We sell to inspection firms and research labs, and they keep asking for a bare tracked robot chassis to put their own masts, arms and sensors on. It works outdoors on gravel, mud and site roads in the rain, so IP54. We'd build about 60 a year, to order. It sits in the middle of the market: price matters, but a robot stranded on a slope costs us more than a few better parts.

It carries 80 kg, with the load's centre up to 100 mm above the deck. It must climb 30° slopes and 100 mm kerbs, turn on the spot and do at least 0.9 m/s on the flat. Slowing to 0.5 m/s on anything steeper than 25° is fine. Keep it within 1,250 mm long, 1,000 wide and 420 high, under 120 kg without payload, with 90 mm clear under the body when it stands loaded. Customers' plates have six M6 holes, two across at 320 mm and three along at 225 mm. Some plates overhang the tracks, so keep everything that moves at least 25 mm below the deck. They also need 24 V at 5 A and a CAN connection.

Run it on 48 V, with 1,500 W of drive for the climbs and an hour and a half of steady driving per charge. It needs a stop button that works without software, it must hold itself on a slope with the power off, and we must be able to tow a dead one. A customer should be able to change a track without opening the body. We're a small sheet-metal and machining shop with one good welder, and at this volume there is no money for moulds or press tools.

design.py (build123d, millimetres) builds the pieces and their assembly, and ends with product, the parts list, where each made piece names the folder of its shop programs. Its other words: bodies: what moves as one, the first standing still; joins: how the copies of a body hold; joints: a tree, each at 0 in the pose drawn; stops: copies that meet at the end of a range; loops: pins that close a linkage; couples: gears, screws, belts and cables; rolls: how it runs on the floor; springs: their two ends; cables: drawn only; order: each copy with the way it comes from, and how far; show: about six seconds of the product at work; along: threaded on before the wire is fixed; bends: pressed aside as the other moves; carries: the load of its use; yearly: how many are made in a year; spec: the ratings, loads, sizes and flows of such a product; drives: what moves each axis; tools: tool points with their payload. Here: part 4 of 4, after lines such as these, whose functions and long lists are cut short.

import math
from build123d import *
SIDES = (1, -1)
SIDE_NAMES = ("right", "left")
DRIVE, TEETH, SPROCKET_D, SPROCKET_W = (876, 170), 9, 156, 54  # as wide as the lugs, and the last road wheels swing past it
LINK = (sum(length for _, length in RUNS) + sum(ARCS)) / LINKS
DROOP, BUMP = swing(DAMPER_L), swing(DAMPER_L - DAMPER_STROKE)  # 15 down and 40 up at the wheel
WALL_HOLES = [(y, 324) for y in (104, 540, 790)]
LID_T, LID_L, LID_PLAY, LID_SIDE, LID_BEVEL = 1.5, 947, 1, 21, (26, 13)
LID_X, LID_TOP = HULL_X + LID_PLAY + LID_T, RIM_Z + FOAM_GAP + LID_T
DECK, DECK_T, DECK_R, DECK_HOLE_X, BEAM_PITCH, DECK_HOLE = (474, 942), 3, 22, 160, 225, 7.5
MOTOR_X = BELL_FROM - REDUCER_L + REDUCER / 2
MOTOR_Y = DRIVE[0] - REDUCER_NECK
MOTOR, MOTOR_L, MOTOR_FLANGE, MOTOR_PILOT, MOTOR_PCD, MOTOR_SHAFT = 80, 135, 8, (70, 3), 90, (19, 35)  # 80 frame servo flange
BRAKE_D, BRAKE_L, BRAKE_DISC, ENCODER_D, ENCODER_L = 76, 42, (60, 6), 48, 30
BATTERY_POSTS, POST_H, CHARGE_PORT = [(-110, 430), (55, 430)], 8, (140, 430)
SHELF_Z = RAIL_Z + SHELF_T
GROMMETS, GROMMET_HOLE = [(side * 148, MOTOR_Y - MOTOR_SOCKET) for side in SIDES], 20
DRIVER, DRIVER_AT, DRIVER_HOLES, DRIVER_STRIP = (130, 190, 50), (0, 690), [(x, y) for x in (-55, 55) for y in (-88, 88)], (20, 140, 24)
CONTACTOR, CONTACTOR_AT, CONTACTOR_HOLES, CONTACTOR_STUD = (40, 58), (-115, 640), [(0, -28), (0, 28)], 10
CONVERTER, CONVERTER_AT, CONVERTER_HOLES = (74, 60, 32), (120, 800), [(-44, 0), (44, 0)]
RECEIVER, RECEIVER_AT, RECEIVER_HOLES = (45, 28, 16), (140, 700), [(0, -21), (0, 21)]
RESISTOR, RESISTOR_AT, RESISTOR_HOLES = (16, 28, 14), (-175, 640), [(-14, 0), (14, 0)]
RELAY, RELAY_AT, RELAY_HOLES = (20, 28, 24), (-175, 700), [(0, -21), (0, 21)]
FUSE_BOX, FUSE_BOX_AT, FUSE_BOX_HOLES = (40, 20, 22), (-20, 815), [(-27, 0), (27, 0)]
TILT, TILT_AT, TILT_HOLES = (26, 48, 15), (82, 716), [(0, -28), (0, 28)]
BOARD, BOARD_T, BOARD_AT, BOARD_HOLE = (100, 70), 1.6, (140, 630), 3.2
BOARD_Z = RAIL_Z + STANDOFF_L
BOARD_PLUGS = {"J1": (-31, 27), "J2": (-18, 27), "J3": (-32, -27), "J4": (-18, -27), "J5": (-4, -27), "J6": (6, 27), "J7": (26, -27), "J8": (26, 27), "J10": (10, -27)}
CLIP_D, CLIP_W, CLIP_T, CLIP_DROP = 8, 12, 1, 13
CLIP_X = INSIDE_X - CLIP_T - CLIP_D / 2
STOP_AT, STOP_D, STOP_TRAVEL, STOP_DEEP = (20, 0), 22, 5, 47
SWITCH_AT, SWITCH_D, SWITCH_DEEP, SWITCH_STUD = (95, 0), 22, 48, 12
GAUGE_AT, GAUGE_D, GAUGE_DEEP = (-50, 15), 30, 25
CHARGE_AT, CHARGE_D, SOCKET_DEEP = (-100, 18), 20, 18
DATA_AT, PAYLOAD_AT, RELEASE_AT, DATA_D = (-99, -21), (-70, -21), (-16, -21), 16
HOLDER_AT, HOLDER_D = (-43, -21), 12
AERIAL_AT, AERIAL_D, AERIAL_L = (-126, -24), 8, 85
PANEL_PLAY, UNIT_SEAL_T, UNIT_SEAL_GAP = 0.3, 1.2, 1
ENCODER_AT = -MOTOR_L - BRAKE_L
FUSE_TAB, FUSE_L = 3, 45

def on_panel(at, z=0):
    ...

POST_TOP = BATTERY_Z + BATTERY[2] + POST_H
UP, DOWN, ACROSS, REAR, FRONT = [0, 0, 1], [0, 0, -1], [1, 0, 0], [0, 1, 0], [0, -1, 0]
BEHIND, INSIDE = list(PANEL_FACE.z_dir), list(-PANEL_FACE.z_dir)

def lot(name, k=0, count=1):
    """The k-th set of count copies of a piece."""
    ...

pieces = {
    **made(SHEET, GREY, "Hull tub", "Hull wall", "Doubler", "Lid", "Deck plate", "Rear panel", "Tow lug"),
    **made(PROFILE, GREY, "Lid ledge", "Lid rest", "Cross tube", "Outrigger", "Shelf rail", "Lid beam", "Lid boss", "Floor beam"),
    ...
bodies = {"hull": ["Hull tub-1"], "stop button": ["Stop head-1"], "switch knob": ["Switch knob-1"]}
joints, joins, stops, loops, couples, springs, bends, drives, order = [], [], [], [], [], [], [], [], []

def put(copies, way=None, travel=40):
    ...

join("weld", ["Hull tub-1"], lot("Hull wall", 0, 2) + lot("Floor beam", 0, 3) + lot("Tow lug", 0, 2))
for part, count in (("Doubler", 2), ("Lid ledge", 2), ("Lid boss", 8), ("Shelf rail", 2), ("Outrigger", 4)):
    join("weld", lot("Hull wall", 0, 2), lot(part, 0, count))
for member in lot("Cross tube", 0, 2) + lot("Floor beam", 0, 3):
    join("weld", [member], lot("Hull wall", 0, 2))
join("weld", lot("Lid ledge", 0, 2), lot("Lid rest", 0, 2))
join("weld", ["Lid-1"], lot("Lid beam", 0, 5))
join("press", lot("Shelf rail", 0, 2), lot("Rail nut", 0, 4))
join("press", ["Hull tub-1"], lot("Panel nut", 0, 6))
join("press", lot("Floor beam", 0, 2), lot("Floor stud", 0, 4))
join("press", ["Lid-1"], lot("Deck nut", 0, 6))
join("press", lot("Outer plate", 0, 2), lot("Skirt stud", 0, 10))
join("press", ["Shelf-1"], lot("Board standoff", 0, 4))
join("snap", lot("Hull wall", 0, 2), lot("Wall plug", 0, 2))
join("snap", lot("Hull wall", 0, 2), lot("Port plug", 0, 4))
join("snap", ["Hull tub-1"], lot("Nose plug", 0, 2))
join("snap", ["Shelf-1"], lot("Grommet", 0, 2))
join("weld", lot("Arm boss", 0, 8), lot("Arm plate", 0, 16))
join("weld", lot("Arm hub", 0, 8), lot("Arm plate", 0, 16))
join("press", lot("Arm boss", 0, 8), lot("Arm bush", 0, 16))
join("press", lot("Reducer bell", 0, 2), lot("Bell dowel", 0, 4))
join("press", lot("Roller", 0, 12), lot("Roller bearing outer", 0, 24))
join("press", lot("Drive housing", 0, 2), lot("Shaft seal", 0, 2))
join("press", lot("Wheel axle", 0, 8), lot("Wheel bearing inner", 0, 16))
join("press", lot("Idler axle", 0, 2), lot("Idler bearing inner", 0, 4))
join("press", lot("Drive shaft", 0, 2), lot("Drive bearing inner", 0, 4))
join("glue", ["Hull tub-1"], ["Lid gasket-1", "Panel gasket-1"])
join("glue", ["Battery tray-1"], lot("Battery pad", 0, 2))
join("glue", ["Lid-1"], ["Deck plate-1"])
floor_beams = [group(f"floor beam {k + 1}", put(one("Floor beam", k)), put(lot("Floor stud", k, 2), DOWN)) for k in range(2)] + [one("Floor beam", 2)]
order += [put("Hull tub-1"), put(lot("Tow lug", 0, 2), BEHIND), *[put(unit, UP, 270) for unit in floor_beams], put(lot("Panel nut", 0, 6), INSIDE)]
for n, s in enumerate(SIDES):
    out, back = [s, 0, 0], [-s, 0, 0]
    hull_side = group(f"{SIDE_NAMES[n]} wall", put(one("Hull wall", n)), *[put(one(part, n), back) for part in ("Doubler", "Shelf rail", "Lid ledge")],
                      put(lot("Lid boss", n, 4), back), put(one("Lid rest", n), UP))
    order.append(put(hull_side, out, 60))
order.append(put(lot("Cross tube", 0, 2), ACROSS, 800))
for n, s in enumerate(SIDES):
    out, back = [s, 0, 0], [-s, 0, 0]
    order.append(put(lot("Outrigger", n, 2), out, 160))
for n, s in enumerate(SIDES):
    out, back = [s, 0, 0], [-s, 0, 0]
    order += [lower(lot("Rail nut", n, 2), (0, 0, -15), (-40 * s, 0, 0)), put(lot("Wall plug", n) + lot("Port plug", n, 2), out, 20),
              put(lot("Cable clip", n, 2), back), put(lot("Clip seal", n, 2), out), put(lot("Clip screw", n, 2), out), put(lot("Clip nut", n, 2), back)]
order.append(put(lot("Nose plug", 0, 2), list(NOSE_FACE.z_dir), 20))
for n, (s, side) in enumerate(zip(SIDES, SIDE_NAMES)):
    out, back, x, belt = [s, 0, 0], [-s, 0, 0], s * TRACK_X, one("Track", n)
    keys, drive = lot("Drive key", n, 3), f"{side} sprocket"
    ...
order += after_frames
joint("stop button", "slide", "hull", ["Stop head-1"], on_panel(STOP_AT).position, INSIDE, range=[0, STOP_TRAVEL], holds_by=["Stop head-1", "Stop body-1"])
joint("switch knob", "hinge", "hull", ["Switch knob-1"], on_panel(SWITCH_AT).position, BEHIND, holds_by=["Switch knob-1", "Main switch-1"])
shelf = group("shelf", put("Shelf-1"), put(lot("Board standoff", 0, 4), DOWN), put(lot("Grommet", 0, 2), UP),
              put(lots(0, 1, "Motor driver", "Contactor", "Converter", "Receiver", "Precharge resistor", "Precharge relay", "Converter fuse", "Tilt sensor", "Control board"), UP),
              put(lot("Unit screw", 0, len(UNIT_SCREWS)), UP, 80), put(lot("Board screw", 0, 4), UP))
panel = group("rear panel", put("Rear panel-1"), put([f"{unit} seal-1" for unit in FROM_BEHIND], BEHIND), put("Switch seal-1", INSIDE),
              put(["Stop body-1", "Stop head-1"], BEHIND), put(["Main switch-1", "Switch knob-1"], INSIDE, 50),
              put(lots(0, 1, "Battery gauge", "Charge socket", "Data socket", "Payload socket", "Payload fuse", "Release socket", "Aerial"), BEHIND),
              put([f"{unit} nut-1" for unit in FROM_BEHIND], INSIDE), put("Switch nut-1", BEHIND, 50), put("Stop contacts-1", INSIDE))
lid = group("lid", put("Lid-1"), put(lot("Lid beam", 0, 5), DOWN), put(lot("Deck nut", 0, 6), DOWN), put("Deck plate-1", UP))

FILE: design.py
order += [*[put(copies, UP, 270) for copies in ("Battery tray-1", lot("Battery pad", 0, 2), "Battery-1", lot("Battery strap", 0, 2), lot("Strap nut", 0, 4))],
          put(shelf, UP, 130), put(lot("Shelf screw", 0, 4), UP, 130), put("Panel gasket-1", BEHIND), put(lot("Panel spacer", 0, 6), BEHIND),
          put(panel, BEHIND, 70), put(lot("Panel screw", 0, 6), BEHIND), put(["Main fuse-1", "Cable lug-1"], UP, 100),
          put(lot("Terminal washer", 0, 2), UP, 100), put(lot("Terminal screw", 0, 2), UP, 100), put("Lid gasket-1", UP), put(lid, UP, 50),
          put(lot("Lid shim", 0, 8), DOWN, 15),  # chosen to suit, they fill the lid's play under each screw
          *[put(lot("Lid screw", n, 4), [s, 0, 0]) for n, s in enumerate(SIDES)]]

CABLE_BEND = 3.6  # radius, in diameters


def cable(d, colour, *corners):
    """A lead in the hull along straight runs, rounded at the corners."""
    points = [Vector(corner) for corner in corners]
    ways = [(b - a).normalized() for a, b in zip(points, points[1:])]
    through = [(points[0], ways[0])]
    for corner, a, b in zip(points[1:], ways, ways[1:]):
        run = CABLE_BEND * d * math.tan(math.radians(a.get_angle(b)) / 2)
        through += [(corner - a * run, a), (corner + b * run, b)]
    return {"d": d, "finish": f"{colour} rubber", "through": [["hull", list(at), list(way)] for at, way in [*through, (points[-1], ways[-1])]]}


def from_panel(at, deep, shift=0):
    """The first two corners of a lead that leaves a unit of the rear panel."""
    seal = -UNIT_SEAL_GAP if at == SWITCH_AT else UNIT_SEAL_GAP
    return [on_panel((at[0] + shift, at[1]), seal - deep - more).position for more in (0, 25)]


def to_board(plug_name, z, shift=0):
    """The last two corners of a lead that comes down into a plug of the control board."""
    x, y = BOARD_AT[0] + BOARD_PLUGS[plug_name][0] + shift, BOARD_AT[1] + BOARD_PLUGS[plug_name][1]
    return [(x, y, z), (x, y, BOARD_Z + BOARD_T)]


STRIP_X, STRIP_Z, SUPPLY_Y = (DRIVER[0] - DRIVER_STRIP[0]) / 2, SHELF_Z + DRIVER_STRIP[2], CONTACTOR_AT[1]
SOCKET_Y, SOCKET_Z = DRIVER_AT[1] - DRIVER[1] / 2 + 11, SHELF_Z + 26
STUD_Z, CLIP_Z, LUG_Z = SHELF_Z + CONTACTOR[1] + 6, WALL_HOLES[0][1] - CLIP_DROP, POST_TOP + 5
STUD_IN, STUD_OUT = CONTACTOR_AT[0] - CONTACTOR_STUD, CONTACTOR_AT[0] + CONTACTOR_STUD
CONVERTER_FRONT, CONVERTER_REAR, CONVERTER_Z = CONVERTER_AT[1] - CONVERTER[1] / 2, CONVERTER_AT[1] + CONVERTER[1] / 2, SHELF_Z + 14
ENCODER_END, BRAKE_Y = MOTOR_Y + ENCODER_AT - ENCODER_L, MOTOR_Y - MOTOR_L - BRAKE_L / 2
RELAY_TOP, RESISTOR_TOP = SHELF_Z + RELAY[2], SHELF_Z + RESISTOR[2]

# 48 V, 60 A: battery, main fuse, main switch, contactor, motor driver, and back; 10 mm2.
#   The driver feeds each motor, 20 A rated and 40 A peak, through 3 x 4 mm2, and reads its Hall sensors, thermistor and encoder through a screened lead.
#   The sealed hull sheds the losses of about 700 W for good; 1500 W is for climbs, and the driver cuts the current back when a winding or its own base runs hot.
#   The charge socket goes to the pack's own protected charge port, 10 A.
# 48 V, 7.5 A: from the main switch through the converter's fuse to converter and gauge, and through relay and resistor to precharge the driver, for 3 s at each start.
# 24 V, 10 A: converter to J1 of the control board (3 A fuse), to the tilt sensor, and through the panel's 6.3 A fuse to the payload socket.
#   From J2 the coil supply passes the stop button's two NC contacts. It feeds the driver's enable input (J7), and the board switches it to the contactor (J3, 0.2 A),
#   the precharge relay (J10, 0.05 A) and the right and left brake (J4, J5, 0.8 A each). The button drops all five without software.
#   The release socket lies across each brake's coil: with the main switch off and the stop button down, 24 V from outside free a dead robot for towing.
# 5 V, 0.5 A and 3.3 V: on the board, for the receiver (J6) and the controller. CAN goes to the driver (J7), and to the data socket and the tilt sensor (J8).
#   Steeper than 25 degrees, or with the sensor silent, the controller holds the driver to 0.5 m/s, whatever the operator asks for.
#   Plugs with different pin-outs differ in series or in their count of pins, so no lead goes where it would do harm.
# The hull is joined to neither pole. The board's lamp is for service, with the lid off. Leads end in plugs or lugs, and a lead of several cores is one cable
cables = [
    cable(7, "red", (BATTERY_POSTS[0][0] - FUSE_L, BATTERY_POSTS[0][1], LUG_Z + 5), (-200, BATTERY_POSTS[0][1], LUG_Z + 5), (-CLIP_X, 480, CLIP_Z), (-CLIP_X, 815, CLIP_Z),
          (-125, 825, 275), *from_panel(SWITCH_AT, SWITCH_DEEP, SWITCH_STUD)[::-1]),
    cable(7, "red", *from_panel(SWITCH_AT, SWITCH_DEEP, -SWITCH_STUD), (-95, 730, 275), (STUD_IN, 680, STUD_Z), (STUD_IN, SUPPLY_Y + 6, STUD_Z)),
    cable(7, "red", (STUD_OUT + 6, SUPPLY_Y, STUD_Z), (-STRIP_X, SUPPLY_Y, STUD_Z), (-STRIP_X, SUPPLY_Y, STRIP_Z)),
    cable(7, "black", (STRIP_X, BATTERY_POSTS[1][1] + 27, LUG_Z), (STRIP_X, 500, LUG_Z), (STRIP_X, 560, STUD_Z), (STRIP_X, SUPPLY_Y, STUD_Z), (STRIP_X, SUPPLY_Y, STRIP_Z)),
    cable(7, "grey", *from_panel(CHARGE_AT, SOCKET_DEEP), (125, 870, CLIP_Z), (CLIP_X, 830, CLIP_Z), (CLIP_X, 500, CLIP_Z), (CHARGE_PORT[0], 485, POST_TOP + 4),
          (CHARGE_PORT[0], CHARGE_PORT[1] + 10, POST_TOP)),
    *[cable(10, "orange", (s * (MOTOR_X + MOTOR / 2 + 6), y, DRIVE[1]), (x + s * 2, y, DRIVE[1]), (x, y, 225), (x, y, 315), (s * STRIP_X, y, 315), (s * STRIP_X, y, STRIP_Z))
      for s, (x, y) in zip(SIDES, GROMMETS)],
    *[cable(6, "green", (s * MOTOR_X, ENCODER_END, DRIVE[1]), (s * MOTOR_X, 542, DRIVE[1]), (s * 28, 542, SOCKET_Z), (s * 28, SOCKET_Y, SOCKET_Z)) for s in SIDES],
    cable(4, "black", (MOTOR_X + BRAKE_D / 2, BRAKE_Y, DRIVE[1]), (122, BRAKE_Y, DRIVE[1]), (122, 565, DRIVE[1]), (122, 565, 290), *to_board("J4", 290)),
    cable(4, "black", (-MOTOR_X - BRAKE_D / 2, BRAKE_Y, DRIVE[1]), (-122, BRAKE_Y, DRIVE[1]), (-122, 571, DRIVE[1]), (-122, 571, 228), (136, 571, 228), (136, 571, 290), *to_board("J5", 290)),
    cable(4, "black", (CONTACTOR_AT[0] + 12, SUPPLY_Y - 16, 262), (-80, 585, 262), (70, 585, 262), (75, 595, 296), *to_board("J3", 296)),
    cable(4, "purple", (0, SOCKET_Y, SOCKET_Z), (0, 575, SOCKET_Z), (0, 575, 326), (120, 575, 326), *to_board("J7", 326)),
    cable(4, "black", (100, CONVERTER_FRONT, CONVERTER_Z), (100, 720, CONVERTER_Z), (100, 700, 290), *to_board("J1", 290)),
    cable(3, "red", *from_panel(SWITCH_AT, SWITCH_DEEP, -SWITCH_STUD - 5)[:1], (-78, FUSE_BOX_AT[1], CONVERTER_Z), (FUSE_BOX_AT[0] - FUSE_BOX[0] / 2, FUSE_BOX_AT[1], CONVERTER_Z)),
    cable(3, "red", (FUSE_BOX_AT[0] + FUSE_BOX[0] / 2, FUSE_BOX_AT[1], CONVERTER_Z), (45, FUSE_BOX_AT[1], CONVERTER_Z), (45, 860, CONVERTER_Z), (100, 860, CONVERTER_Z),
          (100, CONVERTER_REAR, CONVERTER_Z)),
    cable(3, "black", (STRIP_X + 5, SUPPLY_Y + 12, STRIP_Z), (STRIP_X + 5, SUPPLY_Y + 12, 296), (64, 700, 296), (74, 770, 280), (74, 850, 280), (112, 850, CONVERTER_Z), (112, CONVERTER_REAR, CONVERTER_Z)),
    cable(3, "grey", *from_panel(GAUGE_AT, GAUGE_DEEP), (124, 865, CONVERTER_Z), (124, CONVERTER_REAR, CONVERTER_Z)),
    *[cable(1.8, "yellow", *from_panel(STOP_AT, STOP_DEEP, -shift), (110 + shift, 790, 298), (122 + shift, 720, 298), *to_board("J2", 298, shift)) for shift in (-1.5, 1.5)],
    cable(5, "purple", *from_panel(DATA_AT, SOCKET_DEEP), (178, 860, 290), (178, 700, 290), *to_board("J8", 290)),
    cable(3, "purple", *[(*TILT_AT, z) for z in (SHELF_Z + TILT[2], 308)], *to_board("J8", 308, -5)),
    cable(2.5, "black", (90, CONVERTER_FRONT, 258), (90, TILT_AT[1] + TILT[1] / 2, 258)),
    *[cable(1.5, colour, *[(146 + shift, RECEIVER_AT[1] - 8, z) for z in (SHELF_Z + RECEIVER[2], 285)], *to_board("J6", 285, shift))
      for colour, shift in (("black", -2.5), ("red", 0), ("white", 2.5))],
    cable(2.5, "black", *from_panel(AERIAL_AT, SOCKET_DEEP), (190, 860, 258), (190, RECEIVER_AT[1], 258), (RECEIVER_AT[0] + RECEIVER[0] / 2, RECEIVER_AT[1], 258)),
    cable(2.5, "red", (-5, FUSE_BOX_AT[1], SHELF_Z + FUSE_BOX[2]), (-5, FUSE_BOX_AT[1], 295), (RELAY_AT[0], 790, 295), *[(RELAY_AT[0], RELAY_AT[1] + 6, z) for z in (295, RELAY_TOP)]),
    cable(2.5, "red", *[(RELAY_AT[0], RELAY_AT[1] - 6, z) for z in (RELAY_TOP, 290)], *[(RESISTOR_AT[0], SUPPLY_Y + 8, z) for z in (290, RESISTOR_TOP)]),
    cable(2.5, "red", *[(RESISTOR_AT[0], SUPPLY_Y - 8, z) for z in (RESISTOR_TOP, 335)], *[(STUD_OUT, SUPPLY_Y, z) for z in (335, STUD_Z + 6)]),
    cable(3, "black", (RELAY_AT[0] + RELAY[0] / 2, RELAY_AT[1], 256), (-147, RELAY_AT[1], 256), (-147, 577, 256), (150, 577, 256), (150, 577, 292), *to_board("J10", 292)),
    cable(2.5, "red", (86, CONVERTER_REAR, 255), (86, 878, 255), (40, 885, 252), *from_panel(HOLDER_AT, SOCKET_DEEP, 3)[::-1]),
    cable(2.5, "red", *from_panel(HOLDER_AT, SOCKET_DEEP, -3), *from_panel(PAYLOAD_AT, SOCKET_DEEP, 3)[::-1]),
    cable(2.5, "black", (93, CONVERTER_REAR, 255), (93, 888, 255), *from_panel(PAYLOAD_AT, SOCKET_DEEP, -3)[::-1]),
    *[cable(4, "blue", *from_panel(RELEASE_AT, SOCKET_DEEP, -3 * s), (s * 22, 865, 230), (s * MOTOR_X, BRAKE_Y, 230), (s * MOTOR_X, BRAKE_Y, DRIVE[1] + BRAKE_D / 2)) for s in SIDES],
]

# Rated with the payload's centre up to 100 mm over the deck: kerbs of 100 mm and slopes of 30 degrees, at 0.5 m/s where they are steeper than 25
PAYLOAD = 80
ARM_WAVE = [{f"{side} arm {i + 1}": BUMP * (i == k) for side in SIDE_NAMES for i in range(4)} for k in range(5)]


def driven(turns, seconds, arms=None):
    """Straight ahead, until both sprockets have made so many turns."""
    return {"move": {"roll": turns * TEETH * LINK, **{f"{side} sprocket": 360 * turns for side in SIDE_NAMES}, **(arms or {})}, "seconds": seconds}


product = {
    "name": "Tracked robot chassis",
    "yearly": 60,
    "pieces": pieces,
    "bodies": bodies,
    "joins": joins,
    "joints": joints,
    "stops": stops,
    "loops": loops,
    "couples": couples,
    "rolls": {"along": FRONT, "wheels": []},
    "springs": springs,
    "bends": bends,
    "drives": drives,
    "tools": [{"on": "Deck plate-1", "at": [0, LID_L / 2, LID_TOP + DECK_T], "payload_kg": PAYLOAD}],
    "carries": [{"on": ["Deck plate-1"], "newtons": round(PAYLOAD * 9.81)}],
    "cables": cables,
    "order": order,
    "show": [driven(0.5, 1.2), *[driven(0.6 + 0.1 * k, 0.4, pose) for k, pose in enumerate(ARM_WAVE)], driven(0, 1.8),
             {"move": {"right sprocket": 180, "left sprocket": -180}, "seconds": 1}],
    "spec": {"grams": 98000, "volts": 48, "watts": 1500, "ip": 54},
}
